**Background**

A robotics club gives short indoor shows for children. It wants a small two-legged walking robot that looks and waddles like a penguin, on smooth tables and floors. The club charges its own battery packs and wants to use them.

**Goals**

- Walk forward and turn both ways on two feet, at least 20 mm a step.
- Lift each foot at least 10 mm, so that it visibly steps.
- Stay standing when paused at any point of a step.
- Notice a hand held in front of the face.
- Read as a penguin from across a room: dark body, flippers, eyes, feet with toes.

**Constraints**

- One robot a year.
- Standing, with the feet in any position: at most 210 mm wide and 160 mm high. Mass at most 450 g.
- Supply: the club's rechargeable 9 V block, 7.4 V nominal, 0.6 Ah, 3 A peak, of IEC 6LR61 size (up to 48.5 x 26.5 x 17.5 mm, snaps 12.7 mm apart). It must come out without tools.
- Shows last 20 minutes on one charge, about 20 hours a year.
- One switch stops all motion. A jammed leg, or a battery touched to its contacts the wrong way round, must do no damage.
- Materials, bought parts and outside work: at most 250 euros.

The maker is a small model workshop with a lathe, mill, sheet-metal tools, laser, router, casting bench and plastic printers. Local firms supply moulding, forging, plating, circuit boards and standard parts.

---

**Getting the weight over one foot**

A foot can only leave the floor once the centre of mass is over the other sole. I budget 370 g, or 3.63 N.

Sliding a ballast sideways is the first idea. With feet 95 mm apart and 76 mm across, the inner rim of a sole is 9.5 mm from the middle. A 30 g battery would have to travel 370 x 9.5 / 30 = 117 mm out to bring the balance point just to that rim. That breaks the 210 mm width.

Legs with a hip servo and an ankle servo would lean the body directly. But four servos, stalled at 1 A each, would draw well over the battery's 3 A.

So I use three servos. One in the chest rocks a crossbar, and two rods tip both legs the same way, so the trunk leans over one foot. A servo in each leg turns its round foot and swings the robot forward. Separate foot servos also let it steer.

The hips are 30 mm apart and 28.5 mm up. Each foot axis is 32.5 mm outside its hip. The crossbar's pins stand 40 mm out and 2 mm above the tilt axis; the rods' lower ends are 45 mm outside the hips and 3 mm below them. At 45 degrees of tilt the falling leg turns 45 degrees and the rising one 41, and the robot stands on the rising one. The extra 4 degrees let the falling foot push the robot over. The free hip rises 30 x sin 41 = 19.7 mm, the foot's droop of just over 4 degrees costs about 5.4 mm at its outer rim, and 14 mm of lift is left.

From the masses I estimate the balance point about 26 mm inside the standing foot's axis. A 40 mm foot would tip over; at 76 mm there are 12 mm in hand.

**What the servos have to give**

I choose standard hobby servos: 40 g, 0.33 N m stalled, 0.11 N m steady. If the whole weight bears at the foot axis, the hip sees 3.63 x 0.0325 = 0.12 N m, and the linkage passes that on about one to one. That is just over the steady rating, but with the balance point 6.5 mm outside the hip, holding the lean should take nearer 0.03. A micro servo of some 0.15 N m stalled would leave almost nothing for friction.

Turning a loaded foot takes at most 0.7 x 3.63 x 0.038 = 0.10 N m, with grippy friction and all the weight at the rim. That is too near the steady rating to pass on a guessed friction, so it must be measured.

The worst rod force comes with the tilt servo stalled at full tilt, when the falling side's rod acts only 19 mm from the tilt axis: 0.33 / 0.019 = 17 N. The rods are 4 mm brass tube with a 0.75 mm wall. Its 2.5 mm bore is the tapping size for M3, so a steel stud screws straight into the bent end and turns in the leg. The rod's force acts 13.4 mm ahead of the leg's face: 17 x 13.4 = 228 N mm, or about 170 MPa in the thread's core. Even a soft 4.6 stud yields only at 240, so it survives a jam.

**Body, legs and hips**

The penguin has to be dark and cheap, and there is only one. Black PVC sheet of 2, 3 and 5 mm, cut on the router, needs no paint and no tooling. Folded aluminium would need painting, and bushes wherever something turns. Moulding is out at one a year.

The trunk is two 40 mm wide, 3 mm plates, 32 mm apart on four aluminium spacers. The chest servo sits in a window of the front plate. Each leg is a cemented box with 5 mm sides round its servo. Housings 1.5 mm deep locate the cross-pieces, and small corner reliefs let their square ends seat. All of a side's pockets face one way, so it is turned over only to chamfer two bores.

Each hip is an M3 bolt drawn up on a brass sleeve 31 mm long; the leg is 30.4 mm deep and keeps 0.6 mm of end play however tight the nut is. At 0.25 N m the bolt pulls about 0.25 / (0.2 x 0.003) = 420 N. The bare sleeve end, 5 mm², would press the PVC with over 80 MPa and sink in. A 7 mm steel washer brings that to 14 MPa, against some 55 at yield. The legs turn on the sleeves in plain bores; ball bearings would spend money on 20 hours a year.

The same cost aim leaves each foot on its servo's own output bush. With the weight 26 mm off the axis, that bush takes 3.63 x 0.026 = 0.09 N m sideways. It is the part I expect to wear first; its life isn't shown until one has run 20 hours under this load.

The soles are 5 mm sheet with a 3 mm deep ring recess, which saves about 10 g a foot. Being round, they stay 19 mm apart at any swivel while both lie flat on the floor. The toes, eyes and flippers are 2 mm craft foam, laser-cut. The flippers have to be soft, because a rising leg pushes up the one above it.

**Power, wiring and the nose**

The battery lies across the head between the plates, in a printed nylon cradle that hooks under the upper spacers. A latch drops behind the battery. Hooks, arch and a springy tongue in one piece would need many milling set-ups; printing makes them in one go.

I allow 0.6 ohm for battery, fuse and leads. Both foot servos starting draw 1.7 A and leave 7.4 - 1.7 x 0.6 = 6.4 V. All three stalled draw 2.9 A and leave 5.7 V, and the 5 V converter needs 5.5. On a nearly empty battery that triple stall would pull it below 5.5 V. That stays open: a test must show that the controller then runs on for the second it takes to shut the servos off, or it must cut them sooner. The controller shuts the servos off when their current stays over 0.7 A for a second. Walking should take about 0.25 A, so a resettable fuse that holds 0.75 A and trips at 1.5 A suits, if its curve lets the short 1.7 A starts pass; a diode behind it trips it if the clip touches the wrong way round. Both sit on a small board at the right shoulder.

The nose is an infrared diode in a polished reflector, with a modulated detector above it. The detector drives the diode itself, so three wires are enough.

Each foot servo's lead is tied to the back of its leg and again to the rear plate. Only the 46 mm bow between the ties flexes, and no pull reaches the plug.

**Putting it together**

I centre the servos, build the legs and feet, and fix the spacers to the rear plate. Then the cradle goes on, the hip bolts come in from behind, and washers, sleeves and legs slide onto them from the front. The chest plate, with its servo and nose, closes the trunk. Crossbar and rods go on next, then controller, leads, flippers and battery; eyes last. The controller unscrews from behind. The crossbar comes off from the front with its rods, once its middle screw and the studs' lock nuts behind the legs are undone.

**Against the brief**

- Forward steps of 20 mm and turning: to be tested. I expect nearly 30 mm a step.
- Foot lift of 10 mm: to be tested; the geometry gives 14 mm at the lowest rim once the robot stands on one sole.
- Standing when paused: to be tested; the 12 mm margin rests on estimated masses.
- Hand in front of the face: to be tested.
- Penguin looks: black body, flippers, eyes and toes are there; how it reads from across a room is to be tested.
- Width 210 mm: met, 189 mm with both feet turned fully out. Height 160 mm: met, 139 mm.
- Mass 450 g: 370 g estimated, to be weighed.
- 20 minutes a charge: to be tested; 0.25 A for a third of an hour is 0.08 of the 0.6 Ah.
- Size of the 9 V block: met as drawn, the bay is 27 x 18 mm for 26.5 x 17.5.
- Battery out without tools: met; unsnap the clip and lift the latch.
- One switch stops all motion: met, it cuts the supply to all three servos.
- Jam and reversed battery: to be tested. Reversed, (7.4 - 0.8) / 0.6 = 11 A or more flows at first, as the switch and its lead lie outside the diode's loop, so the diode's surge rating and the battery's protection must be checked beforehand.
- 250 euros: not costed; the parts list must be priced before release. Stock sheet, hobby servos, plain bores and no tooling serve it.

Some weak spots stay open. The robot rocks on two rims until about 38 degrees of tilt and then drops onto one sole, so each lean needs about 0.4 s to settle. Nothing senses balance, so a slope or a push can topple it; I have yet to ask the club if it can rule out both. With both feet turned fully in, the toes pass only 1 mm apart, so the controller must stop them sooner.

design.py (build123d, millimetres) builds the pieces and their assembly, and ends with product, the parts list, where each made piece names the folder of its shop programs. Its other words: bodies: what moves as one, the first standing still; joins: how the copies of a body hold; joints: a tree, each at 0 in the pose drawn; loops: pins that close a linkage; followers: pushed along until they touch; cables: drawn only; order: each copy with the way it comes from, and how far; show: about six seconds of the product at work; in_place: wound, tied or threaded where it sits; limbs: a latch, tab or flap that bends as part of its piece; yearly: how many are made in a year; spec: the ratings, loads, sizes and flows of such a product; drives: what moves each axis; balances: it walks, flies, swims or balances. Part 1 of 2:

FILE: design.py
"""Penguin: a tilt-and-swivel biped of black sheet plastic, with three hobby servos."""
from math import cos, hypot, radians, sin

from build123d import *


UP = (Align.CENTER, Align.CENTER, Align.MIN)
DOWN = (Align.CENTER, Align.CENTER, Align.MAX)
SIDES = (-1, 1)  # left and right, as seen from the front

# Stock and fits
THIN_SHEET, SHEET, THICK_SHEET, FOAM, LAMINATE = 2, 3, 5, 2, 1.6
LEAD_IN = 0.3
M3, M3_CLEAR, M3_RUN, M25, M25_CLEAR = 3, 3.2, 3.1, 2.5, 2.7
WASHER, M3_NUT, M25_NUT, M25_THIN_NUT, M25_LOCK_NUT = 0.5, 2.4, 2, 1.6, 3.8

# Axes. The rod pins stand above the tilt axis and the rods' feet below the hips, so a falling leg turns further than
# a rising one (45 against 41 degrees at full tilt) and its foot pushes the robot over onto the other sole.
HIP_X, HIP_Z = 15, 28.5
TILT_Z, PIN_X, PIN_LIFT = 64.5, 40, 2
PIN_Z = TILT_Z + PIN_LIFT
ROD_FOOT_X, ROD_FOOT_Z = 60, 25.5
FOOT_X = 47.5  # leaves 0.7 between a foot servo's case and the hip sleeve
TILT_RANGE, SWIVEL_RANGE = 45, 45  # each way; pulses of 1 to 2 ms use half of a servo's 180 degrees
TOE_OUT = {-1: 0, 1: 22}

# Standard hobby servo; its lugs' underside is z = 0, its shaft is the z axis
SERVO_L, SERVO_W, SERVO_CORNER, SERVO_AXIS = 40, 20, 1.5, 10.2
SERVO_UP, SERVO_DOWN, SERVO_PLAY = 9, 26, 0.4
SERVO_MID = SERVO_AXIS - SERVO_L / 2
LUG_L, LUG_W, LUG_T, LUG_PITCH, LUG_ACROSS, LUG_SLOT = 55, 19, 2.6, 49, 10, (4.6, 3.4)
LUG_ROWS = (SERVO_MID - LUG_PITCH / 2, SERVO_MID + LUG_PITCH / 2)
COLLAR_D, COLLAR_H = 13, 1.4
SPLINE_D, SPLINE_TEETH, SPLINE_TOP, SHAFT_FOOT = 5.9, 25, 13.8, 6.5
BOOT_L, BOOT_W, BOOT_H, BOOT_Z = 3.6, 4.2, 3.4, -22.5
BOOT_NOTCH = (2 * (BOOT_L + SERVO_CORNER), BOOT_W + SERVO_PLAY)  # about the case's end; lets the lead's boot pass
HORN_TOP, HORN_T, HORN_HUB, HORN_TIP, HORN_ARM, HORN_HOLES = 15, 2, 8.4, 5, 15.5, (9.5, 12.5, 15.5)

# Legs
LEG_H, LEG_GAP = 14, SERVO_W + SERVO_PLAY
LEG_Z, LEG_Y = 20, LEG_GAP / 2 + THICK_SHEET  # underside, outer faces
LEG_MID_Z = LEG_Z + LEG_H / 2
TIE_W, HOUSING, RELIEF_D = 8, 1.5, 2  # housings for the ties
TIE_L = LEG_GAP + 2 * HOUSING
NUT_POCKET, NUT_POCKET_DEPTH = (5.1, 16.6), 1.8  # keys a lug's two M2.5 nuts
LEG_MID = FOOT_X + SERVO_MID
TIE_REACH = (SERVO_L + SERVO_PLAY + TIE_W) / 2  # from the leg's middle to a tie's
LEG_L = 2 * TIE_REACH + TIE_W

# Hips. Each bolt is drawn up to 0.25 N m on a sleeve between two steel washers, which press the plates with 14 MPa; the leg turns on the sleeve.
HIP_SLEEVE_D, HIP_BORE = 4, 4.1
HIP_PLAY = 0.6  # the leg's end play, whatever the nut's torque
HIP_SLEEVE_L = 2 * LEG_Y + HIP_PLAY

# Cable ties 2.5 x 100 grip each foot servo's lead on both sides of its hip
STRAP_W, STRAP_T, STRAP_HEAD = 2.5, 1, (5, 3.6, 4.7)
STRAP_SLOT, STRAP_WEB = (4.5, 2), 4  # a tie goes round the web between two slots
STRAP_PITCH = STRAP_WEB + STRAP_SLOT[1]
TRUNK_STRAP_Z = 26.5  # one tie below the plugs, and one in the middle of each leg's back
STRAP_BITE = 0.1  # a tight tie sinks into the insulation

# Feet
FOOT_D, FOOT_BORE = 76, 6
FOOT_SCREW_R, FOOT_PILOT = HORN_HOLES[1], 1.7
SOLE_BOSS, SOLE_RIM, SOLE_RECESS = 34, 5, 3  # the recess lightens the foot and makes it grip at its rim
TOE_D, TOE_R, TOE_PITCH = 20, 38, 32

# Trunk; heights are above the floor
TRUNK_W, TRUNK_BOTTOM, CHEST_TOP, PLATE_CORNER = 40, 22, 124, 0.5
REAR_TOP = 121.5
INNER_Y = HIP_SLEEVE_L / 2 + WASHER  # the plates' inner faces
OUTER_Y = INNER_Y + SHEET
SPACER_W, SPACER_H, SPACER_TAP, SPACER_DRILL = 6, 8, 8, 10
SPACER_X, SPACER_ROWS = (TRUNK_W - SPACER_W) / 2, (TILT_Z, 94.5)
SHOULDER_Z = SPACER_ROWS[1]
LEAD_SLOT, LEAD_SLOT_Z = (13, 6), 45  # passes the tilt servo's plug

# Crossbar and rods
BAR_L, BAR_H, BAR_CORNER = 90, 15, 6.5
BAR_POCKET, HORN_PLAY = 1.5, 0.15
BAR_Y = -OUTER_Y - HORN_TOP + BAR_POCKET  # rear face
ROD_D, ROD_WALL, ROD_TAIL, ROD_HOLE = 4, 0.75, 5.5, 2.6
ROD_PLAY = 0.3  # each way at both ends; it takes up a stud that is 0.75 degrees out of square
ROD_BEND = 6
ROD_L = hypot(ROD_FOOT_X - PIN_X, PIN_Z - ROD_FOOT_Z)
ROD_PIN_L = 16  # stands two pitches out of its lock nut
ROD_Y = BAR_Y + M25_THIN_NUT + ROD_PLAY + ROD_D / 2
STUD_L, STUD_GRIP, STUD_NUT = 44, 4.5, 1.8  # screwed into the rod and locked by a nut against the rod's end, it turns in the leg
STUD_NUT_Y = LEG_Y + ROD_PLAY + WASHER  # its nuts' inner faces
ROD_LEG = -STUD_NUT_Y - STUD_NUT - ROD_Y
ROD_TAP = STUD_GRIP + 0.8

# Face
EYE_X, EYE_Z = 16, 115.5  # its lowest point
EYE_ARCS = [((0, 0), (5, 1), (9, 4.5)), ((9, 4.5), (10, 8), (9.5, 12)), ((9.5, 12), (7, 18.5), (3, 23)), ((3, 23), (1, 23.8), (-1, 23.5)),
            ((-1, 23.5), (-6.5, 19.5), (-10, 13)), ((-10, 13), (-10.4, 10), (-9.5, 7)), ((-9.5, 7), (-5.5, 2), (0, 0))]
PUPIL_D, PUPIL_X, PUPIL_Z = 8, 13, 122
NOSE_Z, NOSE_SEAT, GLUE_GAP = 115, 1, 0.15
HOLDER_D, HOLDER_BORE, HOLDER_L, HOLDER_SLOT_W, HOLDER_SLOT = 10, 7.4, 8.5, 7, 4
REFLECTOR_D, REFLECTOR_L, REFLECTOR_RIM, REFLECTOR_MOUTH = 12.5, 9, 1.5, 11
REFLECTOR_STEM, REFLECTOR_THROAT, LED_BORE = 2.5, 3, 5.1
REFLECTOR_BACK = HOLDER_L - NOSE_SEAT - REFLECTOR_STEM  # ahead of the chest
SOCKET_PITCH, SOCKET_T, SOCKET_H, SOCKET_RISE = 2, 2, 4.3, 3.7
SOCKET_PINS = [(k - 1.5) * SOCKET_PITCH for k in range(4)]  # supply, output, ground, LED drive
LEAD = 0.5  # side of a component's square lead
BYPASS_D, BYPASS_L, BYPASS_DROP = 2.4, 4.3, 2.1  # the detector's capacitor, in the holder's slot this far under the socket
SHRINK_D, SHRINK_BORE, SHRINK_L, SHRINK_AT, SHRINK_SLOPE = 2.6, 2, 7, (4.5, 108.8), 40

# Flippers; lengths are along the middle of the foam
FLIPPER_W, FLIPPER_TIP, FLIPPER_CORNER = 28, 7, 2
FLIPPER_TOP, FLIPPER_DROP, FLIPPER_R, FLIPPER_TURN, FLIPPER_BLADE = 3.8, 7, 25, 56, 41
FLIPPER_FLANK = 25  # angle at which a flank meets the tip
NECK_D, NECK_L, NECK_LEAD_IN = 4.5, 1.5, 0.15  # takes the shoulder screw's force and lets the foam be squeezed by a quarter
FLANGE_D, FLANGE_L = 6.5, 2  # of the shoulder collar, outside the foam

# 9 V block, with the largest sizes of IEC 6LR61, lying across the head
CELL_L, CELL_CASE, CELL_W, CELL_H, CELL_END_X, SNAP_PITCH = 48.5, 46.4, 26.5, 17.5, 20.8, 12.7
CELL_Y, CELL_Z = 1, SHOULDER_Z + (SPACER_H + CELL_H) / 2  # set back, clear of the tilt servo's upper nut
CELL_LID = (24.5, 11)  # under the clip
CLIP_L, CLIP_W, CLIP_T, CLIP_EDGE = 26, 13, 2.2, 1.2

# Battery cradle; heights are above the upper spacers, on which the battery lies
BAY_PLAY, ROOF_T, ROOF_END_X = 0.25, 1.5, 12
BAY_Y, BAY_H, CRADLE_Y = CELL_W / 2 + BAY_PLAY, CELL_H + 2 * BAY_PLAY, INNER_Y - BAY_PLAY
CRADLE_Z = SHOULDER_Z + SPACER_H / 2
STOP_T, STOP_H = 2, 17  # the end wall takes the push on the clip
STOP_POCKET, STOP_POCKET_AT = (1.1, 11, 10), (4, 8)  # clears the fuse and the diode
HOOK_L, HOOK_W, HOOK_T = 4, 3, 3  # under each spacer
ARCH_W, ARCH_H = 21, 4.5  # passes the tilt servo and its upper nut
LATCH_W, LATCH_SLOT = 10, 4.5  # a tongue of the roof, rooted at x = 0
BARB_H, BARB_LAND, BARB_RAMP = 3.2, 0.5, 3.5  # catches the lowest block, 15.5, by 0.7
BARB_X = CELL_END_X - CELL_CASE - 2 * BAY_PLAY  # clear of the longest case, with the print's scatter at wall and barb
LATCH_TIP_X = BARB_X - BARB_LAND - BARB_RAMP
PEG_D, PEG_HOLE, PEG_BEHIND, PEG_ABOVE = 2.4, 2.7, 9.5, 9  # from the shoulder screw; it keeps the fuse board from turning

# Boards
FUSE_BOARD_X = TRUNK_W / 2 + NECK_L + FLANGE_L  # the side that carries the parts
FUSE_BOARD_FRONT, FUSE_BOARD_REAR, FUSE_BOARD_BELOW, FUSE_BOARD_ABOVE = 5, 13, 4, 25.5  # from the shoulder screw
WIRE_HOLE, WIRE_PITCH, WIRE_ROW, FUSE_IN, FUSE_OUT = 0.85, 4.2, 23, -10.4, -1.6  # first pad of each pair
WIRE_PADS = [(u + k * WIRE_PITCH, WIRE_ROW) for u in (FUSE_IN, FUSE_OUT) for k in range(2)]
FUSE_ROW = 16  # fuse and diode
RELIEF_BEAD = 2.5  # resin over the wires' roots
COVER_W, COVER_T = 4.2, 1.6  # resin over their solder joints on the outer face
LONG_SLEEVE, BUSH_D, BUSH_L = 3, 4.5, 1.5  # under the heads of the left and the right shoulder screw
SHOULDER_HEAD_X = FUSE_BOARD_X + LAMINATE + BUSH_L
BOARD_W, BOARD_H, BOARD_Z, BOARD_CORNER, STANDOFF = 42, 60, 84, 2, 6  # controller
BOARD_Y = OUTER_Y + STANDOFF
BOARD_HOLES = [(s * SPACER_X, z - BOARD_Z) for z in SPACER_ROWS for s in SIDES]
PITCH, PIN, PIN_HOLE, PIN_RISE = 2.54, 0.64, 1, 1.9  # 2.54 mm headers
HEADER_BAR, PLUG_L, CONTACT_GRIP = 4, 14, 0.04
HEADER_ROW, HEADER_PITCH = BOARD_H / 2 - HEADER_BAR, 9.5
HEADERS = {name: (k - 1.5) * HEADER_PITCH for k, name in enumerate(("nose", "right foot", "left foot", "tilt"))}
POWER_HEADER, POWER_PLUG_L = -10, 9
SLEEVE_D, SLEEVE_BORE, SLEEVE_L = 2.3, 1.4, 8  # on each wire of the power lead, where it leaves the plug
SWITCH_AT, SWITCH_PITCH, SWITCH_HOLE, SWITCH_TRAVEL = (8, 24), 4.7, 1.6, 4
ISP_AT = (14, -7)  # pin 1 of the programming header
SERVO_WIRE, NOSE_WIRE, POWER_WIRE = 1.2, 0.9, 1.3


def pin_row(count):
    return [(k - (count - 1) / 2) * PITCH for k in range(count)]


def mouths(part, z, *holes):
    """The edges of the round holes at these (x, y) that lie at height z."""
    rims = part.edges().filter_by(GeomType.CIRCLE).filter_by_position(Axis.Z, z - 0.01, z + 0.01)
    return [e for e in rims if any(hypot(e.arc_center.X - x, e.arc_center.Y - y) < 0.01 for x, y in holes)]


# Made pieces. Both trunk plates have their origin midway between the hips.

HIP_HOLES = [(s * HIP_X, 0) for s in SIDES]
SPACER_HOLES = [(s * SPACER_X, z - HIP_Z) for z in SPACER_ROWS for s in SIDES]
LUG_HOLES = [(s * LUG_ACROSS / 2, TILT_Z - HIP_Z - row) for row in LUG_ROWS for s in SIDES]


def trunk_outline(top):
    with BuildSketch() as outline:
        with Locations((0, (top + TRUNK_BOTTOM) / 2 - HIP_Z)):
            RectangleRounded(TRUNK_W, top - TRUNK_BOTTOM, PLATE_CORNER)
    return outline.sketch


def servo_window():
    with BuildSketch() as window:
        with Locations((0, TILT_Z - HIP_Z - SERVO_MID)):
            Rectangle(SERVO_W + SERVO_PLAY, SERVO_L + SERVO_PLAY)
        with Locations((0, TILT_Z - HIP_Z - SERVO_AXIS)):
            Rectangle(*BOOT_NOTCH, rotation=90)
        fillet(window.vertices(), SERVO_CORNER)
    return window.sketch


def make_chest_plate():
    with BuildPart() as plate:
        extrude(trunk_outline(CHEST_TOP), amount=SHEET)
        extrude(servo_window(), amount=SHEET, mode=Mode.SUBTRACT)
        chamfer(plate.faces().sort_by(Axis.Z)[-1].inner_wires()[0].edges(), LEAD_IN)
        with Locations(Plane.XY.offset(SHEET)):
            with Locations(*SPACER_HOLES, *LUG_HOLES):
                Hole(M3_CLEAR / 2)
            with Locations(*HIP_HOLES):
                Hole(M3_RUN / 2)
            with Locations((0, NOSE_Z - HIP_Z)):
                Hole((HOLDER_D + GLUE_GAP) / 2, NOSE_SEAT)
        chamfer(mouths(plate, SHEET, *HIP_HOLES, (0, NOSE_Z - HIP_Z)), LEAD_IN)
    return plate.part


def lead_slot():
    with BuildSketch() as slot:
        with Locations((0, LEAD_SLOT_Z - HIP_Z)):
            SlotOverall(*LEAD_SLOT)
    return slot.sketch


REAR_STRAP_SLOTS = [(s * STRAP_PITCH / 2, TRUNK_STRAP_Z - HIP_Z) for s in SIDES]


def make_rear_plate():
    with BuildPart() as plate:
        extrude(trunk_outline(REAR_TOP), amount=SHEET)
        extrude(lead_slot(), amount=SHEET, mode=Mode.SUBTRACT)
        chamfer(plate.faces().sort_by(Axis.Z)[-1].inner_wires()[0].edges(), LEAD_IN)
        with BuildSketch():
            with Locations(*REAR_STRAP_SLOTS):
                SlotOverall(*STRAP_SLOT, rotation=90)
        extrude(amount=SHEET, mode=Mode.SUBTRACT)
        with Locations(Plane.XY.offset(SHEET)):
            with Locations(*SPACER_HOLES):
                Hole(M3_CLEAR / 2)
            with Locations(*HIP_HOLES):
                Hole(M3_RUN / 2)
        chamfer(mouths(plate, SHEET, *HIP_HOLES), LEAD_IN)
    return plate.part


def make_spacer():
    with BuildPart() as spacer:
        Box(SPACER_W, 2 * INNER_Y, SPACER_H)
        for end in SIDES:
            with BuildSketch(Plane.XZ.offset(end * INNER_Y)):
                Circle(M3 / 2)
            extrude(amount=-end * SPACER_TAP, mode=Mode.SUBTRACT)
            with BuildSketch(Plane.XZ.offset(end * INNER_Y)):
                Circle(M25 / 2)  # the tap drill runs on
            extrude(amount=-end * SPACER_DRILL, mode=Mode.SUBTRACT)
        with BuildSketch(Plane.YZ):
            Circle(M3 / 2)  # takes a shoulder screw
        extrude(amount=SPACER_W / 2, both=True, mode=Mode.SUBTRACT)
    return spacer.part


def horn_outline(arms, play=0):
    """Arms that taper from the hub to round tips."""
    hub, tip = HORN_HUB / 2 + play, HORN_TIP / 2 + play
    lean = (hub - tip) / HORN_ARM
    flank = [(x + r * lean, r * (1 - lean**2) ** 0.5) for x, r in ((0, hub), (HORN_ARM, tip))]
    with BuildSketch() as outline:
        Circle(hub)
        with PolarLocations(0, arms):
            Polygon(*[(x, -y) for x, y in flank], *flank[::-1], align=None)
        with PolarLocations(HORN_ARM, arms):
            Circle(tip)
    return outline.sketch


def bar_outline():
    with BuildSketch() as outline:
        RectangleRounded(BAR_L, BAR_H, BAR_CORNER)
    return outline.sketch


BAR_HOLES = [(-PIN_X, PIN_LIFT), (0, 0), (PIN_X, PIN_LIFT)]


def make_crossbar():
    """Rear face up. The pocket keys it to the horn."""
    with BuildPart() as bar:
        extrude(bar_outline(), amount=SHEET)
        extrude(Pos(0, 0, SHEET) * horn_outline(2, HORN_PLAY), amount=-BAR_POCKET, mode=Mode.SUBTRACT)
        chamfer(bar.faces().sort_by(Axis.Z)[-1].inner_wires()[0].edges(), LEAD_IN)
        with Locations(*BAR_HOLES):
            Hole(M25_CLEAR / 2)
    return bar.part


def make_rod():
    """Brass tube. The short leg, along z, is tapped for the stud; the cross hole, parallel to it, turns on the crossbar's pin."""
    with BuildPart() as rod:
        with BuildLine(Plane.XZ) as path:
            FilletPolyline((0, ROD_LEG), (0, 0), (ROD_L + ROD_TAIL, 0), radius=ROD_BEND)
        with BuildSketch(Plane.XY.offset(ROD_LEG)):
            Circle(ROD_D / 2)
            Circle(ROD_D / 2 - ROD_WALL, mode=Mode.SUBTRACT)
        sweep(path=path.line)
        with Locations((0, 0, ROD_LEG)):
            Hole(M3 / 2, ROD_TAP)
        with Locations((ROD_L, 0)):
            Hole(ROD_HOLE / 2)
    return rod.part


def leg_outline():
    with BuildSketch() as outline:
        Rectangle(LEG_L, LEG_H)
    return outline.sketch


HIP_HOLE, STUD_HOLE = (HIP_X - LEG_MID, HIP_Z - LEG_MID_Z), (ROD_FOOT_X - LEG_MID, ROD_FOOT_Z - LEG_MID_Z)
HOUSING_X, HOUSING_ROWS = LEG_L / 2 - TIE_W, {-1: SHEET, 1: THIN_SHEET}  # ties below, caps above
RELIEF_IN = 0.3 * RELIEF_D
LEG_STRAP_SLOTS = [(0, s * STRAP_PITCH / 2) for s in SIDES]


def make_leg_side():
    """The left leg's front. Inner face up, with a housing in each corner for a tie or cap."""
    with BuildPart() as side:
        extrude(leg_outline(), amount=THICK_SHEET)
        with BuildSketch(Plane.XY.offset(THICK_SHEET)):
            for edge, high in HOUSING_ROWS.items():
                with Locations(*[(s * TIE_REACH, edge * (LEG_H - high) / 2) for s in SIDES]):
                    Rectangle(TIE_W, high)
                with Locations(*[(s * (HOUSING_X + RELIEF_IN), edge * (LEG_H / 2 - high + RELIEF_IN)) for s in SIDES]):
                    Circle(RELIEF_D / 2)  # clears the tie's square corner
        extrude(amount=-HOUSING, mode=Mode.SUBTRACT)
        with Locations(HIP_HOLE):
            Hole(HIP_BORE / 2)
        with Locations(STUD_HOLE):
            Hole(M3_RUN / 2)
        chamfer(mouths(side, THICK_SHEET, HIP_HOLE, STUD_HOLE) + mouths(side, 0, HIP_HOLE, STUD_HOLE), LEAD_IN)
    return side.part


def make_mirrored_leg_side():
    """The right leg's front."""
    return mirror(make_leg_side(), about=Plane.XZ)


def make_leg_back():
    """The right leg's back: a leg side with two slots for a cable tie, and a groove between them that keeps it off the servo."""
    side = make_leg_side()
    with BuildPart() as back:
        add(side)
        with BuildSketch():
            with Locations(*LEG_STRAP_SLOTS):
                SlotOverall(*STRAP_SLOT)
        extrude(amount=THICK_SHEET, mode=Mode.SUBTRACT)
        with BuildSketch(Plane.XY.offset(THICK_SHEET)):
            Rectangle(STRAP_SLOT[0], STRAP_PITCH)
        extrude(amount=-HOUSING, mode=Mode.SUBTRACT)
    return back.part


def make_mirrored_leg_back():
    """The left leg's back."""
    return mirror(make_leg_back(), about=Plane.XZ)


def make_hip_sleeve():
    with BuildPart() as sleeve:
        Cylinder(HIP_SLEEVE_D / 2, HIP_SLEEVE_L, align=UP)
        Hole(M3_RUN / 2)
    return sleeve.part


def tie_outline():
    with BuildSketch() as outline:
        Rectangle(TIE_W, TIE_L)
        with Locations((-(TIE_W + SERVO_PLAY) / 2, 0)):
            RectangleRounded(*BOOT_NOTCH, SERVO_CORNER, mode=Mode.SUBTRACT)
    return outline.sketch


TIE_HOLES = [(LUG_PITCH / 2 - TIE_REACH, s * LUG_ACROSS / 2) for s in SIDES]


def nut_pocket():
    with BuildSketch() as pocket:
        with Locations((TIE_HOLES[0][0], 0)):
            RectangleRounded(*NUT_POCKET, SERVO_CORNER)
    return pocket.sketch


def make_leg_tie():
    """Carries one lug of a foot servo under it; +x points away from the case."""
    with BuildPart() as tie:
        extrude(tie_outline(), amount=SHEET)
        extrude(Pos(0, 0, SHEET) * nut_pocket(), amount=-NUT_POCKET_DEPTH, mode=Mode.SUBTRACT)
        with Locations(*TIE_HOLES):
            Hole(M25_CLEAR / 2)
    return tie.part


def make_leg_cap():
    """Of thin sheet, to leave a wall over the hip's bore."""
    with BuildPart() as cap:
        extrude(tie_outline(), amount=THIN_SHEET)
    return cap.part


def disc(d):
    with BuildSketch() as outline:
        Circle(d / 2)
    return outline.sketch


FOOT_HOLES = [(FOOT_SCREW_R, 0), (0, FOOT_SCREW_R), (-FOOT_SCREW_R, 0), (0, -FOOT_SCREW_R)]


def make_foot():
    """Sole up."""
    with BuildPart() as foot:
        extrude(disc(FOOT_D), amount=THICK_SHEET)
        with BuildSketch(Plane.XY.offset(THICK_SHEET)):
            Circle(FOOT_D / 2 - SOLE_RIM)
            Circle(SOLE_BOSS / 2, mode=Mode.SUBTRACT)
        extrude(amount=-SOLE_RECESS, mode=Mode.SUBTRACT)
        with Locations(Plane.XY.offset(THICK_SHEET)):
            Hole(FOOT_BORE / 2)  # reaches the horn's screw
            with Locations(*FOOT_HOLES):
                Hole(FOOT_PILOT / 2)
    return foot.part


def make_toe():
    with BuildPart() as toe:
        extrude(disc(TOE_D), amount=FOAM)
    return toe.part


def eye_outline():
    with BuildSketch() as outline:
        with BuildLine():
            for arc in EYE_ARCS:
                ThreePointArc(*arc)
        make_face()
    return outline.sketch


def make_eye():
    """The right eye; turned over, the left."""
    with BuildPart() as eye:
        extrude(eye_outline(), amount=FOAM)
    return eye.part


def make_pupil():
    with BuildPart() as pupil:
        extrude(disc(PUPIL_D), amount=FOAM)
    return pupil.part


def blade_outline():
    """A flipper beyond its bend: flanks that curve in to a round tip."""
    meet = (FLIPPER_BLADE - FLIPPER_TIP * (1 - sin(radians(FLIPPER_FLANK))), FLIPPER_TIP * cos(radians(FLIPPER_FLANK)))
    flank_r = (FLIPPER_W / 2 - meet[1]) / (1 - cos(radians(FLIPPER_FLANK)))
    start = meet[0] - flank_r * sin(radians(FLIPPER_FLANK))
    with BuildSketch() as outline:
        with BuildLine():
            Polyline((start, FLIPPER_W / 2), (0, FLIPPER_W / 2), (0, -FLIPPER_W / 2), (start, -FLIPPER_W / 2))
            for s in SIDES:
                TangentArc((start, s * FLIPPER_W / 2), (meet[0], s * meet[1]), tangent=(1, 0))
            ThreePointArc(meet, (FLIPPER_BLADE, 0), (meet[0], -meet[1]))
        make_face()
    return outline.sketch


def root_outline(length):
    """A flipper from its top edge to this far below the screw."""
    with BuildSketch() as outline:
        with Locations(((length - FLIPPER_TOP) / 2, 0)):
            Rectangle(length + FLIPPER_TOP, FLIPPER_W)
        fillet(outline.vertices().group_by(Axis.X)[0], FLIPPER_CORNER)
        Circle(NECK_D / 2 + 0.05, mode=Mode.SUBTRACT)
    return outline.sketch


def make_flipper():
    """The root lies on z = 0 with the screw at the origin; the blade curls up from it."""
    curl = Axis((FLIPPER_DROP, 0, FLIPPER_R + FOAM / 2), (0, -1, 0))
    with BuildPart() as flipper:
        extrude(root_outline(FLIPPER_DROP), amount=FOAM)
        revolve(flipper.faces().sort_by(Axis.X)[-1], curl, FLIPPER_TURN)
        blade = (Pos(FLIPPER_DROP, 0) * blade_outline()).rotate(curl, FLIPPER_TURN)
        extrude(blade, amount=FOAM, dir=(-sin(radians(FLIPPER_TURN)), 0, cos(radians(FLIPPER_TURN))))
    return flipper.part


def make_shoulder_collar():
    """Its neck stands on the spacer, in the flipper's hole; the screw passes freely and clamps it."""
    with BuildPart() as collar:
        Cylinder(NECK_D / 2, NECK_L, align=UP)
        with Locations((0, 0, NECK_L)):
            Cylinder(FLANGE_D / 2, FLANGE_L, align=UP)
        Hole(M3_CLEAR / 2)
        chamfer(max(mouths(collar, 0, (0, 0)), key=lambda rim: rim.radius), NECK_LEAD_IN)
    return collar.part


def make_bush():
    with BuildPart() as bush:
        Cylinder(BUSH_D / 2, BUSH_L, align=UP)
        Hole(M3_CLEAR / 2)
    return bush.part


def make_battery_cradle():
    """Slides onto the upper spacers and hooks under them. The battery goes in along +x up to the end wall, and the latch drops behind it."""
    left, right, top = -TRUNK_W / 2, CELL_END_X + STOP_T, BAY_H + ROOF_T
    web, under = SPACER_X - SPACER_W / 2 - BAY_PLAY, -SPACER_H - BAY_PLAY
    corner = (Align.MIN, Align.CENTER, Align.MIN)
    with BuildPart() as cradle:
        with BuildSketch(Plane.XZ):
            with Locations((left, 0)):
                Rectangle(right - left, top, align=Align.MIN)
            Rectangle(2 * web, -under, align=(Align.CENTER, Align.MAX))
            with Locations((0, under)):
                Rectangle(2 * (web + HOOK_L), HOOK_T, align=(Align.CENTER, Align.MAX))
        extrude(amount=CRADLE_Y, both=True)
        with Locations((left, CELL_Y, 0)):
            Box(CELL_END_X - left, 2 * BAY_Y, BAY_H, align=corner, mode=Mode.SUBTRACT)
        with Locations((left, 0, under - HOOK_T)):
            Box(TRUNK_W, 2 * (CRADLE_Y - HOOK_W), HOOK_T - under, align=corner, mode=Mode.SUBTRACT)
        chamfer([e for e in cradle.edges().group_by(Axis.X)[0] if abs(e.center().Y - CELL_Y) < BAY_Y + 0.01 and 0.01 < e.center().Z < top - 0.01], LEAD_IN)
        with Locations((ROOF_END_X, CELL_Y, STOP_H)):  # open over the end wall, for the leads
            Box(right - ROOF_END_X, 2 * BAY_Y, top - STOP_H, align=corner, mode=Mode.SUBTRACT)
        with Locations((right - STOP_POCKET[0], *STOP_POCKET_AT)):
            Box(*STOP_POCKET, align=corner, mode=Mode.SUBTRACT)
        with Locations((0, -CRADLE_Y, ARCH_H)):
            Box(ARCH_W, CRADLE_Y, ARCH_H - under + HOOK_T, align=(Align.CENTER, Align.MIN, Align.MAX), mode=Mode.SUBTRACT)
        with BuildSketch(Plane.XY.offset(BAY_H)):
            with Locations(*[(left, s * (LATCH_W + LATCH_SLOT) / 2) for s in SIDES]):
                SlotOverall(-2 * left, LATCH_SLOT)
        extrude(amount=ROOF_T, mode=Mode.SUBTRACT)
        with BuildSketch(Plane.XZ):
            root = left + LEAD_IN
            Polygon((root, top), (LATCH_TIP_X, top), (LATCH_TIP_X, BAY_H), (BARB_X - BARB_LAND, BAY_H - BARB_H), (BARB_X, BAY_H - BARB_H), (BARB_X, BAY_H), (root, BAY_H), align=None)
        extrude(amount=LATCH_W / 2, both=True)
        with BuildSketch(Plane.YZ.offset(right)):
            with Locations((PEG_BEHIND, SHOULDER_Z + PEG_ABOVE - CRADLE_Z)):
                Circle(PEG_D / 2)
        extrude(amount=FUSE_BOARD_X + LAMINATE + LEAD_IN - right)
        chamfer(cradle.edges().group_by(Axis.X)[-1], LEAD_IN)
    return cradle.part


def make_nose_holder():
    """A short tube; the slot across its foot takes the socket above and lets the wires out below."""
    with BuildPart() as holder:
        Cylinder(HOLDER_D / 2, HOLDER_L, align=UP)
        Hole(HOLDER_BORE / 2)
        chamfer(min(mouths(holder, HOLDER_L, (0, 0)), key=lambda rim: rim.radius), LEAD_IN)
        Box(HOLDER_SLOT_W, HOLDER_D + 2, HOLDER_SLOT, align=UP, mode=Mode.SUBTRACT)
    return holder.part


STEM_R, SHOULDER_R = (HOLDER_BORE - GLUE_GAP) / 2, HOLDER_D / 2
REFLECTOR_OUTSIDE = [(STEM_R - LEAD_IN, 0), (STEM_R, LEAD_IN), (STEM_R, REFLECTOR_STEM), (SHOULDER_R, REFLECTOR_STEM),
                     (REFLECTOR_D / 2, REFLECTOR_L - REFLECTOR_RIM), (REFLECTOR_D / 2, REFLECTOR_L)]
BOWL_R = 14


def make_reflector():
    with BuildPart() as reflector:
        with BuildSketch(Plane.XZ):
            with BuildLine():
                Polyline((LED_BORE / 2, REFLECTOR_THROAT), (LED_BORE / 2, 0), *REFLECTOR_OUTSIDE, (REFLECTOR_MOUTH / 2, REFLECTOR_L))
                RadiusArc((REFLECTOR_MOUTH / 2, REFLECTOR_L), (LED_BORE / 2, REFLECTOR_THROAT), BOWL_R)
            make_face()
        revolve(axis=Axis.Z)
    return reflector.part


def make_controller_board():
    with BuildPart() as board:
        with BuildSketch():
            RectangleRounded(BOARD_W, BOARD_H, BOARD_CORNER)
        extrude(amount=LAMINATE)
        with Locations(*BOARD_HOLES):
            Hole(M3_CLEAR / 2)
        with Locations(*[(u + x, -HEADER_ROW) for u in HEADERS.values() for x in pin_row(3)], *[(POWER_HEADER + x, HEADER_ROW) for x in pin_row(2)]):
            Hole(PIN_HOLE / 2)
        with Locations((ISP_AT[0] + PITCH / 2, ISP_AT[1] - PITCH)):
            with GridLocations(PITCH, PITCH, 2, 3):
                Hole(PIN_HOLE / 2)
        with Locations(SWITCH_AT):
            with GridLocations(SWITCH_PITCH, 0, 3, 1):
                Hole(SWITCH_HOLE / 2)
    return board.part


def make_fuse_board():
    """The shoulder screw is at the origin, +x points forward."""
    with BuildPart() as board:
        with BuildSketch():
            with Locations(((FUSE_BOARD_FRONT - FUSE_BOARD_REAR) / 2, (FUSE_BOARD_ABOVE - FUSE_BOARD_BELOW) / 2)):
                RectangleRounded(FUSE_BOARD_FRONT + FUSE_BOARD_REAR, FUSE_BOARD_ABOVE + FUSE_BOARD_BELOW, BOARD_CORNER)
        extrude(amount=LAMINATE)
        Hole(M3_CLEAR / 2)
        with Locations((-PEG_BEHIND, PEG_ABOVE)):
            Hole(PEG_HOLE / 2)
        with Locations(*WIRE_PADS):
            Hole(WIRE_HOLE / 2)
    return board.part


# Bought pieces

def make_servo_case():
    far, near = SERVO_MID - SERVO_L / 2, SERVO_AXIS
    with BuildPart() as case:
        with BuildSketch(Plane.XY.offset(-SERVO_DOWN)):
            with Locations((SERVO_MID, 0)):
                RectangleRounded(SERVO_L, SERVO_W, SERVO_CORNER)
        extrude(amount=SERVO_DOWN)
        with BuildSketch():  # the gear cover narrows toward the shaft
            with Locations((SERVO_MID, 0)):
                RectangleRounded(SERVO_L, SERVO_W, SERVO_CORNER)
        with BuildSketch(Plane.XY.offset(SERVO_UP)):
            with Locations((SERVO_MID + 0.3, 0)):
                RectangleRounded(SERVO_L - 2, SERVO_W - 1.4, SERVO_CORNER)
        loft()
        for s in SIDES:  # ramps at its far corners
            with BuildSketch(Plane.XZ.offset(s * 7.5)):
                Polygon((far - 1, 4), (far + 7.5, SERVO_UP + 0.2), (far - 1, SERVO_UP + 0.2), align=None)
            extrude(amount=s * 3, mode=Mode.SUBTRACT)
        with BuildSketch():
            with Locations((SERVO_MID, 0)):
                RectangleRounded(LUG_L, LUG_W, 1)
                with GridLocations(LUG_PITCH, LUG_ACROSS, 2, 2):
                    SlotOverall(*LUG_SLOT, rotation=90, mode=Mode.SUBTRACT)
        extrude(amount=LUG_T)
        with BuildSketch(Plane.XZ):  # a rib on each lug
            with Locations((SERVO_MID, LUG_T)):
                Trapezoid(LUG_L - 1, 2.5, 20, align=(Align.CENTER, Align.MIN))
        extrude(amount=0.8, both=True)
        with Locations((-17.5, 0, SERVO_UP)):
            Box(10, 13.5, 0.6, mode=Mode.SUBTRACT)  # recess for the label
        with Locations((0, 0, SERVO_UP)):
            Cylinder(COLLAR_D / 2, COLLAR_H, align=UP)
        with Locations((0, 0, SHAFT_FOOT)):
            Cylinder(SPLINE_D / 2 + 0.05, SERVO_UP, align=UP, mode=Mode.SUBTRACT)
        for z in (-1.5, 5 - SERVO_DOWN):  # seams between cover, body and lid
            with BuildSketch(Plane.XY.offset(z)):
                with Locations((SERVO_MID, 0)):
                    Rectangle(SERVO_L + 1, SERVO_W + 1)
                    RectangleRounded(SERVO_L - 0.5, SERVO_W - 0.5, SERVO_CORNER, mode=Mode.SUBTRACT)
            extrude(amount=0.25, mode=Mode.SUBTRACT)
        with Locations((SERVO_MID, 0, -SERVO_DOWN)):  # four case screws, sunk in the corners
            with GridLocations(SERVO_L, SERVO_W, 2, 2):
                Box(8.6, 8.6, 1.8, align=UP, mode=Mode.SUBTRACT)
        with Locations((SERVO_MID, 0, 0.4 - SERVO_DOWN)):
            with GridLocations(SERVO_L - 4.4, SERVO_W - 4.4, 2, 2):
                Cylinder(1.7, 1.4, align=UP)
                Box(2.2, 0.5, 0.7, align=UP, mode=Mode.SUBTRACT)
                Box(0.5, 2.2, 0.7, align=UP, mode=Mode.SUBTRACT)
        with BuildSketch(Plane.YZ.offset(near - 1)):
            with Locations((0, BOOT_Z)):
                RectangleRounded(BOOT_W, BOOT_H, 0.6)
        extrude(amount=BOOT_L + 1)
    return case.part


def make_servo_output():
    with BuildPart() as output:
        with Locations((0, 0, SHAFT_FOOT)):
            Cylinder(SPLINE_D / 2, SPLINE_TOP - SHAFT_FOOT, align=UP)
        with Locations((0, 0, SPLINE_TOP)):
            with PolarLocations(SPLINE_D / 2, SPLINE_TEETH):
                Box(0.5, 0.3, 3, align=DOWN, mode=Mode.SUBTRACT)
            Hole(M25 / 2, 6.5)
    return output.part


def servo_horn(arms):
    """In the servo's own coordinates, on its 25-tooth spline."""
    with BuildPart() as horn:
        extrude(Pos(0, 0, HORN_TOP) * horn_outline(arms), amount=-HORN_T)
        with Locations((0, 0, HORN_TOP - HORN_T)):
            Cylinder(HORN_HUB / 2 - 0.2, 2.1, align=DOWN)
        with Locations((0, 0, SPLINE_TOP)):
            Cylinder(SPLINE_D / 2, 3, align=DOWN, mode=Mode.SUBTRACT)
            with PolarLocations(SPLINE_D / 2, SPLINE_TEETH):
                Box(0.4, 0.28, 2.9, align=DOWN)
        Hole(M25_CLEAR / 2)
        for r in HORN_HOLES:
            with PolarLocations(r, arms):
                Hole(0.85)
    return horn.part


def make_tilt_horn():
    return servo_horn(2)


def make_foot_horn():
    return servo_horn(4)


def slotted_screw(d, length, head_d, head_h):
    with BuildPart() as screw:
        Cylinder(head_d / 2, head_h, align=UP)
        fillet(screw.edges().group_by(Axis.Z)[-1], 0.4)
        Cylinder(d / 2, length, align=DOWN)
        chamfer(screw.edges().group_by(Axis.Z)[0], 0.3)
        with Locations((0, 0, head_h)):
            Box(head_d + 1, 0.25 * d, 0.9, align=DOWN, mode=Mode.SUBTRACT)
    return screw.part


def make_chest_screw():
    return slotted_screw(M3, 10, 5.5, 2)


def make_lug_screw():
    return slotted_screw(M3, 8, 5.5, 2)


def make_rod_pin():
    return slotted_screw(M25, ROD_PIN_L, 5, 1.5)


def pan_screw(d, length, head_d, head_h, point=0.3):
    """Cross-recessed; a tapping screw has a long point."""
    with BuildPart() as screw:
        Cylinder(head_d / 2, head_h, align=UP)
        fillet(screw.edges().group_by(Axis.Z)[-1], 0.5 * head_h)
        Cylinder(d / 2, length - point, align=DOWN)
        with Locations((0, 0, point - length)):
            Cone(max(d / 2 - point, 0.2), d / 2, point, align=DOWN)
        with Locations((0, 0, head_h)):
            with PolarLocations(0, 2, angular_range=180):
                Box(0.55 * head_d, 0.2 * d, 0.55 * head_h, align=DOWN, mode=Mode.SUBTRACT)
    return screw.part


def make_hip_bolt():
    return slotted_screw(M3, 45, 5.5, 2)


def make_rod_stud():
    with BuildPart() as stud:
        Cylinder(M3 / 2, STUD_L, align=DOWN)
        chamfer(stud.edges().group_by(Axis.Z)[0], 0.35)
    return stud.part


def make_board_screw():
    return pan_screw(M3, 5, 5.6, 2.4)


def make_crossbar_screw():
    return pan_screw(M25, 8, 5, 2.1)


def make_servo_screw():
    return pan_screw(M25, 6, 5, 2.1)


def make_sole_screw():
    return pan_screw(2.2, 6.5, 4.2, 1.8, point=1.8)


def make_shoulder_screw():
    with BuildPart() as screw:
        Cylinder(2.75, 3, align=UP)
        chamfer(screw.edges().group_by(Axis.Z)[-1], 0.3)
        Cylinder(M3 / 2, 12, align=DOWN)
        chamfer(screw.edges().group_by(Axis.Z)[0], 0.35)
        with BuildSketch(Plane.XY.offset(3)):
            RegularPolygon(1.25, 6, major_radius=False)
        extrude(amount=-1.65, mode=Mode.SUBTRACT)
    return screw.part


def hex_nut(d, flats, height, collar=0):
    with BuildPart() as nut:
        Cylinder(0.58 * flats, height, align=UP)
        chamfer(nut.edges().filter_by(GeomType.CIRCLE), 0.06 * flats)
        with BuildSketch():
            RegularPolygon(flats / 2, 6, major_radius=False)
        extrude(amount=height, mode=Mode.INTERSECT)
        if collar:
            Cylinder(0.475 * flats, height + collar, align=UP)  # holds the nylon ring
            fillet(nut.edges().group_by(Axis.Z)[-1], 0.4)
        Hole(d / 2)
    return nut.part


def make_nut():
    return hex_nut(M3, 5.5, M3_NUT)


def make_stud_nut():
    return hex_nut(M3, 5.5, STUD_NUT)


def make_lock_nut():
    return hex_nut(M3, 5.5, M3_NUT, 1.6)


def make_small_nut():
    return hex_nut(M25, 5, M25_NUT)


def make_pin_nut():
    return hex_nut(M25, 5, M25_THIN_NUT)


def make_pin_lock_nut():
    return hex_nut(M25, 5, M25_NUT, M25_LOCK_NUT - M25_NUT)


def ring(outside, height):
    with BuildPart() as part:
        Cylinder(outside / 2, height, align=UP)
        Hole(M3_CLEAR / 2)
    return part.part


def make_washer():
    return ring(7, WASHER)


def make_thrust_washer():
    return ring(7, WASHER)


def make_long_sleeve():
    return ring(6, LONG_SLEEVE)


def make_shrink_sleeve():
    with BuildPart() as sleeve:
        Cylinder(SHRINK_D / 2, SHRINK_L, align=UP)
        Hole(SHRINK_BORE / 2)
    return sleeve.part


def make_lead_sleeve():
    with BuildPart() as sleeve:
        Cylinder(SLEEVE_D / 2, SLEEVE_L, align=UP)
        Hole(SLEEVE_BORE / 2)
    return sleeve.part


def cable_tie(wall, wide, high):
    """Drawn tight round a web, which lies under y = 0, and the wires on it, which run along z; the tail is cut off flush."""
    top = high - STRAP_BITE
    with BuildPart() as tie:
        with BuildSketch():
            held = Polygon((-STRAP_WEB / 2, -wall), (STRAP_WEB / 2, -wall), (STRAP_WEB / 2, 0), (wide / 2, top), (-wide / 2, top), (-STRAP_WEB / 2, 0), align=None)
            offset(amount=STRAP_T)
            add(held, mode=Mode.SUBTRACT)
        extrude(amount=STRAP_W / 2, both=True)
        with Locations((-wide / 2, top + STRAP_HEAD[1] / 2)):
            Box(*STRAP_HEAD)
        fillet(tie.edges().group_by(Axis.Y)[-1], STRAP_T / 2)
    return tie.part


def make_leg_cable_tie():
    """One lead lies flat under it."""
    return cable_tie(THICK_SHEET - HOUSING, 3 * SERVO_WIRE, SERVO_WIRE)


def make_trunk_cable_tie():
    """Both leads stand on edge under it, side by side."""
    return cable_tie(SHEET, 2 * SERVO_WIRE, 3 * SERVO_WIRE)


def make_lead_relief():
    """In the fuse board's coordinates."""
    with BuildPart() as bead:
        with BuildSketch(Plane.XY.offset(LAMINATE)):
            with Locations(((WIRE_PADS[0][0] + WIRE_PADS[-1][0]) / 2, WIRE_ROW)):
                SlotCenterToCenter(WIRE_PADS[-1][0] - WIRE_PADS[0][0], 2.8)
            with Locations(*WIRE_PADS):
                Circle(POWER_WIRE / 2 + 0.05, mode=Mode.SUBTRACT)
        extrude(amount=RELIEF_BEAD)
    return bead.part


def make_joint_cover():
    """In the fuse board's coordinates."""
    with BuildPart() as cover:
        with BuildSketch():
            with Locations(((WIRE_PADS[0][0] + WIRE_PADS[-1][0]) / 2, WIRE_ROW)):
                SlotCenterToCenter(WIRE_PADS[-1][0] - WIRE_PADS[0][0], COVER_W)
        extrude(amount=-COVER_T)
        fillet(cover.edges().group_by(Axis.Z)[0], COVER_T / 2)
    return cover.part


def make_standoff():
    with BuildPart() as standoff:
        with BuildSketch():
            RegularPolygon(2.75, 6, major_radius=False, rotation=30)
        extrude(amount=STANDOFF)
        Cylinder(M3 / 2, 8, align=DOWN)
        chamfer(standoff.edges().group_by(Axis.Z)[0], 0.3)
        with Locations((0, 0, STANDOFF)):
            Hole(M3 / 2, 4.5)
    return standoff.part


def cell_lid(grip=0):
    """The insulating plate that carries the snaps, set into the case."""
    with BuildSketch(Plane.XY.offset(CELL_CASE)) as outline:
        RectangleRounded(*[size + grip for size in CELL_LID], 1.5)
    return outline.sketch


def make_battery():
    """Stands on z = 0, snaps up."""
    with BuildPart() as battery:
        Box(CELL_W, CELL_H, CELL_CASE, align=UP)
        fillet(battery.edges().filter_by(Axis.Z), 2.2)
        chamfer(battery.edges().group_by(Axis.Z)[0] + battery.edges().group_by(Axis.Z)[-1], 0.5)
        extrude(cell_lid(), amount=-1.5, mode=Mode.SUBTRACT)
    return battery.part


def snap_outline(grip=0):
    with BuildSketch() as outline:
        with Locations((SNAP_PITCH / 2, 0)):
            Circle(2.9 - grip / 2)  # plus
        with Locations((-SNAP_PITCH / 2, 0)):
            RegularPolygon(4.3 - grip / 2, 6)  # minus
    return outline.sketch


def make_battery_snaps():
    with BuildPart() as snaps:
        extrude(cell_lid(CONTACT_GRIP), amount=-1.5)
        extrude(Pos(0, 0, CELL_CASE) * snap_outline(), amount=CELL_L - CELL_CASE)
    return snaps.part


def make_battery_clip():
    """In the battery's coordinates."""
    with BuildPart() as clip:
        with BuildSketch(Plane.XY.offset(CELL_L - 0.7)):
            RectangleRounded(CLIP_L, CLIP_W, 5)
        extrude(amount=CLIP_T + 0.7)
        fillet(clip.edges().group_by(Axis.Z)[0] + clip.edges().group_by(Axis.Z)[-1], CLIP_EDGE)
        extrude(Pos(0, 0, CELL_CASE) * snap_outline(CONTACT_GRIP), amount=CELL_L - CELL_CASE, mode=Mode.SUBTRACT)
    return clip.part


def make_infrared_led():
    """5 mm, flange on z = 0; its legs are cranked out to the socket's outer pins."""
    foot = SOCKET_T / 2 - LEAD / 2 - (REFLECTOR_BACK - 1)
    with BuildPart() as led:
        Cylinder(2.5, 6.1, align=UP)
        with Locations((0, 0, 6.1)):
            Sphere(2.5)
        Cylinder(2.9, 1, align=UP)
        with BuildSketch(Plane.XZ):
            out = SOCKET_PINS[-1]
            Polygon((1, 0), (1, -1.2), (out - LEAD / 2, -2.2), (out - LEAD / 2, foot), (out + LEAD / 2, foot), (out + LEAD / 2, -1.9), (1 + LEAD, -0.9), (1 + LEAD, 0), align=None)
            mirror(about=Plane.YZ)
        extrude(amount=LEAD / 2, both=True)
    return led.part


def make_detector_socket():
    """Stands on z = 0, tails down."""
    with BuildPart() as socket:
        with BuildSketch():
            Rectangle(4 * SOCKET_PITCH, SOCKET_T)
            with Locations((0, -SOCKET_T / 2)):
                with GridLocations(SOCKET_PITCH, 0, 3, 1):
                    Rectangle(0.5, 0.5, rotation=45, mode=Mode.SUBTRACT)
        extrude(amount=SOCKET_H)
        with Locations(*[(x, 0, 0) for x in SOCKET_PINS]):
            Box(LEAD, LEAD, SOCKET_RISE - LEAD / 2, align=DOWN)
        with Locations(*[(x, 0, SOCKET_H) for x in SOCKET_PINS]):
            Box(LEAD - CONTACT_GRIP, LEAD - CONTACT_GRIP, 3.5, align=DOWN, mode=Mode.SUBTRACT)
    return socket.part


def make_bypass_capacitor():
    """Axial, in the socket's coordinates, ahead of its tails. One lead lies on the supply tail; the other is bent back over the body to the ground tail."""
    supply, ground = SOCKET_PINS[0], SOCKET_PINS[2] + LEAD - CONTACT_GRIP
    y, z, over = -LEAD / 2 - BYPASS_D / 2 - 0.05, -BYPASS_DROP, -LEAD
    on_tail, turn = CONTACT_GRIP - LEAD, BYPASS_L / 2 + 1.4 * LEAD
    with BuildPart() as capacitor:
        with Locations((0, y, z)):
            Cylinder(BYPASS_D / 2, BYPASS_L, rotation=(0, 90, 0))
        fillet(capacitor.edges().filter_by(GeomType.CIRCLE), BYPASS_D / 3)
        for bends in ([(supply, y, z), (supply, on_tail, z), (supply, on_tail, over)], [(turn, y, z), (turn, y, over), (ground, y, over), (ground, LEAD / 2, over)]):
            with BuildLine() as lead:
                FilletPolyline((0, y, z), *bends, radius=0.8 * LEAD)
            with BuildSketch(Plane((0, y, z), z_dir=(1, 0, 0))):
                Circle(LEAD / 2)
            sweep(path=lead.line)
    return capacitor.part


def make_detector():
    """Its legs enter the socket at z = 0; the lens looks along -y."""
    with BuildPart() as detector:
        with Locations((0, 0, 1)):
            Box(4.8, 1.8, 3.8, align=UP)
        with Locations((0, -0.6, 3)):
            Sphere(1)
        with BuildSketch(Plane.XZ):
            for x in SOCKET_PINS:
                a, b = x - LEAD / 2, 0.635 * x - LEAD / 2
                Polygon((a, -3), (a + LEAD, -3), (a + LEAD, 0), (b + LEAD, 1), (b, 1), (a, 0), align=None)
        extrude(amount=LEAD / 2, both=True)
    return detector.part


def header(count):
    """Angled and keyed: stands on the board at z = 0 and points to +y."""
    with BuildPart() as part:
        with Locations((0, HEADER_BAR - 1.25, 0)):
            Box(count * PITCH, 2.5, 3.2, align=UP)
        with Locations((0, HEADER_BAR + 2.5, 0)):
            Box(count * PITCH, 5, 0.5, align=UP)
            with Locations((pin_row(count)[-1] + 0.9, 0, 0)):
                Box(0.5, 5, 1, align=UP)  # key
        with Locations(*[(x, 0, PIN_RISE) for x in pin_row(count)]):
            Box(PIN, PIN, PIN_RISE + 3, align=DOWN)
            with Locations((0, 5 - PIN / 2, 0)):
                Box(PIN, 10, PIN)
    return part.part


def plug(count, length):
    """In its header's coordinates."""
    with BuildPart() as part:
        with Locations((0, HEADER_BAR + length / 2, PIN_RISE)):
            Box(count * PITCH + 0.3, length, 2.6)
        with Locations((pin_row(count)[-1] + 0.9, HEADER_BAR + 2.75, 0)):
            Box(0.7, 5.5, 1.1, align=UP, mode=Mode.SUBTRACT)  # keyway
        with Locations(*[(x, HEADER_BAR, PIN_RISE) for x in pin_row(count)]):
            Box(PIN - CONTACT_GRIP, 13, PIN - CONTACT_GRIP, mode=Mode.SUBTRACT)
            with Locations((0, length, 0)):
                Box(1.7, 4, 1.7, mode=Mode.SUBTRACT)  # the wire enters here
            with Locations((0, length - 6, 1.3)):
                Box(1.5, 3, 0.6, mode=Mode.SUBTRACT)  # window over the contact's barb
    return part.part


def make_signal_header():
    return header(3)


def make_power_header():
    return header(2)


def make_signal_plug():
    return plug(3, PLUG_L)

def make_power_plug():
    return plug(2, POWER_PLUG_L)


def make_switch_body():
    with BuildPart() as body:
        Box(12.3, 6.5, 8, align=UP)
        with Locations((0, 0, 0.8)):
            Box(12.7, 6.9, 7.2, align=UP)
        with Locations((0, 0, 8)):
            Box(4.2 + SWITCH_TRAVEL, 3.2, 2, mode=Mode.SUBTRACT)
        with GridLocations(SWITCH_PITCH, 0, 3, 1):
            Box(1.2, 0.4, 3.2, align=DOWN)
    return body.part


def make_switch_lever():
    with BuildPart() as lever:
        with Locations((-SWITCH_TRAVEL / 2, 0, 7.05)):
            Box(4, 3, 4.95, align=UP)
    return lever.part


# Places

def facing(at, z_dir, x_dir=(1, 0, 0)):
    return Location(Plane(origin=at, x_dir=x_dir, z_dir=z_dir))


def forward(x, y, z, spin=0):
    return facing((x, y, z), (0, -1, 0)) * Rot(0, 0, spin)


def backward(x, y, z):
    return facing((x, y, z), (0, 1, 0), (-1, 0, 0))


def sideways(s, x, z=SHOULDER_Z):
    return facing((s * x, 0, z), (s, 0, 0), (0, 0, -1))


def leg(s):
    """The middle of a leg box, +x outward."""
    return facing((s * LEG_MID, 0, LEG_MID_Z), (0, 0, 1), (s, 0, 0))


def leg_wall(s, face):
    """The outer face of a leg's front (-1) or back (1)."""
    return facing((s * LEG_MID, face * LEG_Y, LEG_MID_Z), (0, -face, 0), (s, 0, 0))


def foot_servo(s):
    return facing((s * FOOT_X, 0, LEG_Z), (0, 0, -1), (s, 0, 0))


def sole(s):
    return Pos(s * FOOT_X, 0, 0) * Rot(0, 0, TOE_OUT[s])


def foot_drive(s):
    return sole(s) * facing((0, 0, LEG_Z), (0, 0, -1))


def rod_place(s):
    return facing((s * ROD_FOOT_X, ROD_Y, ROD_FOOT_Z), (0, 1, 0), (s * (PIN_X - ROD_FOOT_X), 0, PIN_Z - ROD_FOOT_Z))


TILT_SERVO = facing((0, -OUTER_Y, TILT_Z), (0, -1, 0), (0, 0, -1))
TILT_DRIVE = forward(0, -OUTER_Y, TILT_Z)
CHEST_LUGS = [(LUG_ACROSS / 2, TILT_Z - LUG_ROWS[0]), (-LUG_ACROSS / 2, TILT_Z - LUG_ROWS[1])]  # upper right, lower left
SPACERS = [(s * SPACER_X, z) for z in SPACER_ROWS for s in SIDES]
CELL = facing((CELL_END_X, CELL_Y, CELL_Z), (-1, 0, 0), (0, 1, 0))
BOARD = backward(0, BOARD_Y, BOARD_Z)
FUSE_BOARD = facing((FUSE_BOARD_X + LAMINATE, 0, SHOULDER_Z), (-1, 0, 0), (0, -1, 0))
SIGNAL_PLACES = [BOARD * Pos(u, -HEADER_ROW, LAMINATE) * Rot(0, 0, 180) for u in HEADERS.values()]
POWER_PLACE = BOARD * Pos(POWER_HEADER, HEADER_ROW, LAMINATE)
PLUG_Y, POWER_PLUG_TOP = BOARD_Y + LAMINATE + PIN_RISE, BOARD_Z + HEADER_ROW + HEADER_BAR + POWER_PLUG_L
SWITCH_PLACE = BOARD * Pos(*SWITCH_AT, LAMINATE)
SOCKET_Y, SOCKET_Z = -OUTER_Y - SOCKET_T / 2, NOSE_Z + SOCKET_RISE
LEG_STRAPS = [facing((s * LEG_MID, LEG_Y, LEG_MID_Z), (1, 0, 0), (0, 0, -1)) for s in SIDES]
SHRINK = facing((SHRINK_AT[0], -OUTER_Y - SHRINK_D / 2, SHRINK_AT[1]), (cos(radians(SHRINK_SLOPE)), 0, -sin(radians(SHRINK_SLOPE))), (0, 1, 0))

if __name__ == "__main__":
    case, output, spacer, tie, cap = make_servo_case(), make_servo_output(), make_spacer(), make_leg_tie(), make_leg_cap()
    foot, foot_horn, toe, rod, eye, pupil = make_foot(), make_foot_horn(), make_toe(), make_rod(), make_eye(), make_pupil()
    flipper, standoff, signal_header, signal_plug = make_flipper(), make_standoff(), make_signal_header(), make_signal_plug()
    chest_screw, lug_screw, rod_pin, hip_bolt, rod_stud = make_chest_screw(), make_lug_screw(), make_rod_pin(), make_hip_bolt(), make_rod_stud()
    board_screw, servo_screw, sole_screw, shoulder_screw = make_board_screw(), make_servo_screw(), make_sole_screw(), make_shoulder_screw()
    nut, lock_nut, small_nut, pin_nut, pin_lock_nut = make_nut(), make_lock_nut(), make_small_nut(), make_pin_nut(), make_pin_lock_nut()
    washer, thrust_washer, collar, stud_nut = make_washer(), make_thrust_washer(), make_shoulder_collar(), make_stud_nut()
    hip_sleeve, leg_cable_tie, lead_sleeve = make_hip_sleeve(), make_leg_cable_tie(), make_lead_sleeve()
    leg_lugs = [(s, x, y * LUG_ACROSS / 2) for s in SIDES for x in LUG_ROWS for y in SIDES]
    assembly = Compound(children=[
        forward(0, -INNER_Y, HIP_Z) * make_chest_plate(),  # Chest plate-1
        backward(0, INNER_Y, HIP_Z) * make_rear_plate(),  # Rear plate-1
        *[Pos(x, 0, z) * spacer for x, z in SPACERS],  # Spacer
        *[forward(x, -OUTER_Y, z, spin) * chest_screw for (x, z), spin in zip(SPACERS, (60, 120, 15, 90))],  # Chest screw
        *[backward(x, OUTER_Y, z) * standoff for x, z in SPACERS],  # Standoff
        *[place * case for place in (TILT_SERVO, foot_servo(-1), foot_servo(1))],  # Servo case
        *[place * output for place in (TILT_DRIVE, foot_drive(-1), foot_drive(1))],  # Servo output
        *[forward(x, -OUTER_Y - LUG_T, z, 90) * lug_screw for x, z in CHEST_LUGS],  # Lug screw
        *[backward(x, -INNER_Y, z) * nut for x, z in CHEST_LUGS],  # Nut
        TILT_DRIVE * make_tilt_horn(),  # Tilt horn-1
        backward(0, BAR_Y - SHEET, TILT_Z) * make_crossbar(),  # Crossbar-1
        forward(0, BAR_Y - SHEET, TILT_Z) * make_crossbar_screw(),  # Crossbar screw-1
        *[forward(s * PIN_X, BAR_Y - SHEET - M25_NUT, PIN_Z, 105 + 15 * s) * rod_pin for s in SIDES],  # Rod pin
        *[forward(s * PIN_X, BAR_Y - SHEET, PIN_Z) * small_nut for s in SIDES],  # Small nut
        *[backward(s * PIN_X, BAR_Y, PIN_Z) * pin_nut for s in SIDES],  # Pin nut
        *[backward(s * PIN_X, ROD_Y + ROD_D / 2 + ROD_PLAY, PIN_Z) * pin_lock_nut for s in SIDES],  # Pin lock nut
        *[rod_place(s) * rod for s in SIDES],  # Rod
        leg_wall(-1, -1) * make_leg_side(),  # Leg side-1
        leg_wall(1, -1) * make_mirrored_leg_side(),  # Mirrored leg side-1
        leg_wall(1, 1) * make_leg_back(),  # Leg back-1
        leg_wall(-1, 1) * make_mirrored_leg_back(),  # Mirrored leg back-1
        *[leg(s) * facing((e * TIE_REACH, 0, -LEG_H / 2), (0, 0, 1), (e, 0, 0)) * tie for s in SIDES for e in SIDES],  # Leg tie
        *[leg(s) * facing((e * TIE_REACH, 0, LEG_H / 2 - THIN_SHEET), (0, 0, 1), (e, 0, 0)) * cap for s in SIDES for e in SIDES],  # Leg cap
        *[foot_servo(s) * Pos(x, y, LUG_T) * servo_screw for s, x, y in leg_lugs],  # Servo screw
        *[foot_servo(s) * facing((x, y, NUT_POCKET_DEPTH - SHEET), (0, 0, -1), (0, 1, 0)) * small_nut for s, x, y in leg_lugs],  # Servo nut
        *[forward(s * ROD_FOOT_X, ROD_Y + ROD_LEG - STUD_GRIP, ROD_FOOT_Z) * rod_stud for s in SIDES],  # Rod stud
        *[forward(s * ROD_FOOT_X, y, ROD_FOOT_Z) * washer for s in SIDES for y in (WASHER - STUD_NUT_Y, STUD_NUT_Y)],  # Washer
        *[forward(s * ROD_FOOT_X, -STUD_NUT_Y, ROD_FOOT_Z) * stud_nut for s in SIDES],  # Stud nut
        *[backward(s * HIP_X, OUTER_Y + WASHER, HIP_Z) * hip_bolt for s in SIDES],  # Hip bolt
        *[forward(s * HIP_X, y, HIP_Z) * washer for s in SIDES for y in (-OUTER_Y, OUTER_Y + WASHER)],  # Washer
        *[forward(s * HIP_X, y, HIP_Z) * thrust_washer for s in SIDES for y in (WASHER - INNER_Y, INNER_Y)],  # Thrust washer
        *[forward(s * HIP_X, HIP_SLEEVE_L / 2, HIP_Z) * hip_sleeve for s in SIDES],  # Hip sleeve
        *[place * leg_cable_tie for place in LEG_STRAPS],  # Leg cable tie
        Pos(0, OUTER_Y, TRUNK_STRAP_Z) * make_trunk_cable_tie(),  # Trunk cable tie-1
        *[forward(s * HIP_X, -OUTER_Y - WASHER, HIP_Z) * lock_nut for s in SIDES],  # Lock nut
        *[backward(s * ROD_FOOT_X, STUD_NUT_Y, ROD_FOOT_Z) * lock_nut for s in SIDES],  # Lock nut
        *[foot_drive(s) * foot_horn for s in SIDES],  # Foot horn
        *[foot_drive(s) * Pos(0, 0, HORN_TOP) * foot for s in SIDES],  # Foot
        *[foot_drive(s) * Pos(0, 0, HORN_TOP) * servo_screw for s in SIDES],  # Horn screw
        *[foot_drive(s) * facing((x, y, HORN_TOP - HORN_T), (0, 0, -1)) * sole_screw for s in SIDES for x, y in FOOT_HOLES],  # Sole screw
        *[sole(s) * Rot(0, 0, k * TOE_PITCH) * Pos(0, -TOE_R, THICK_SHEET) * toe for s in SIDES for k in (-1, 0, 1)],  # Toe
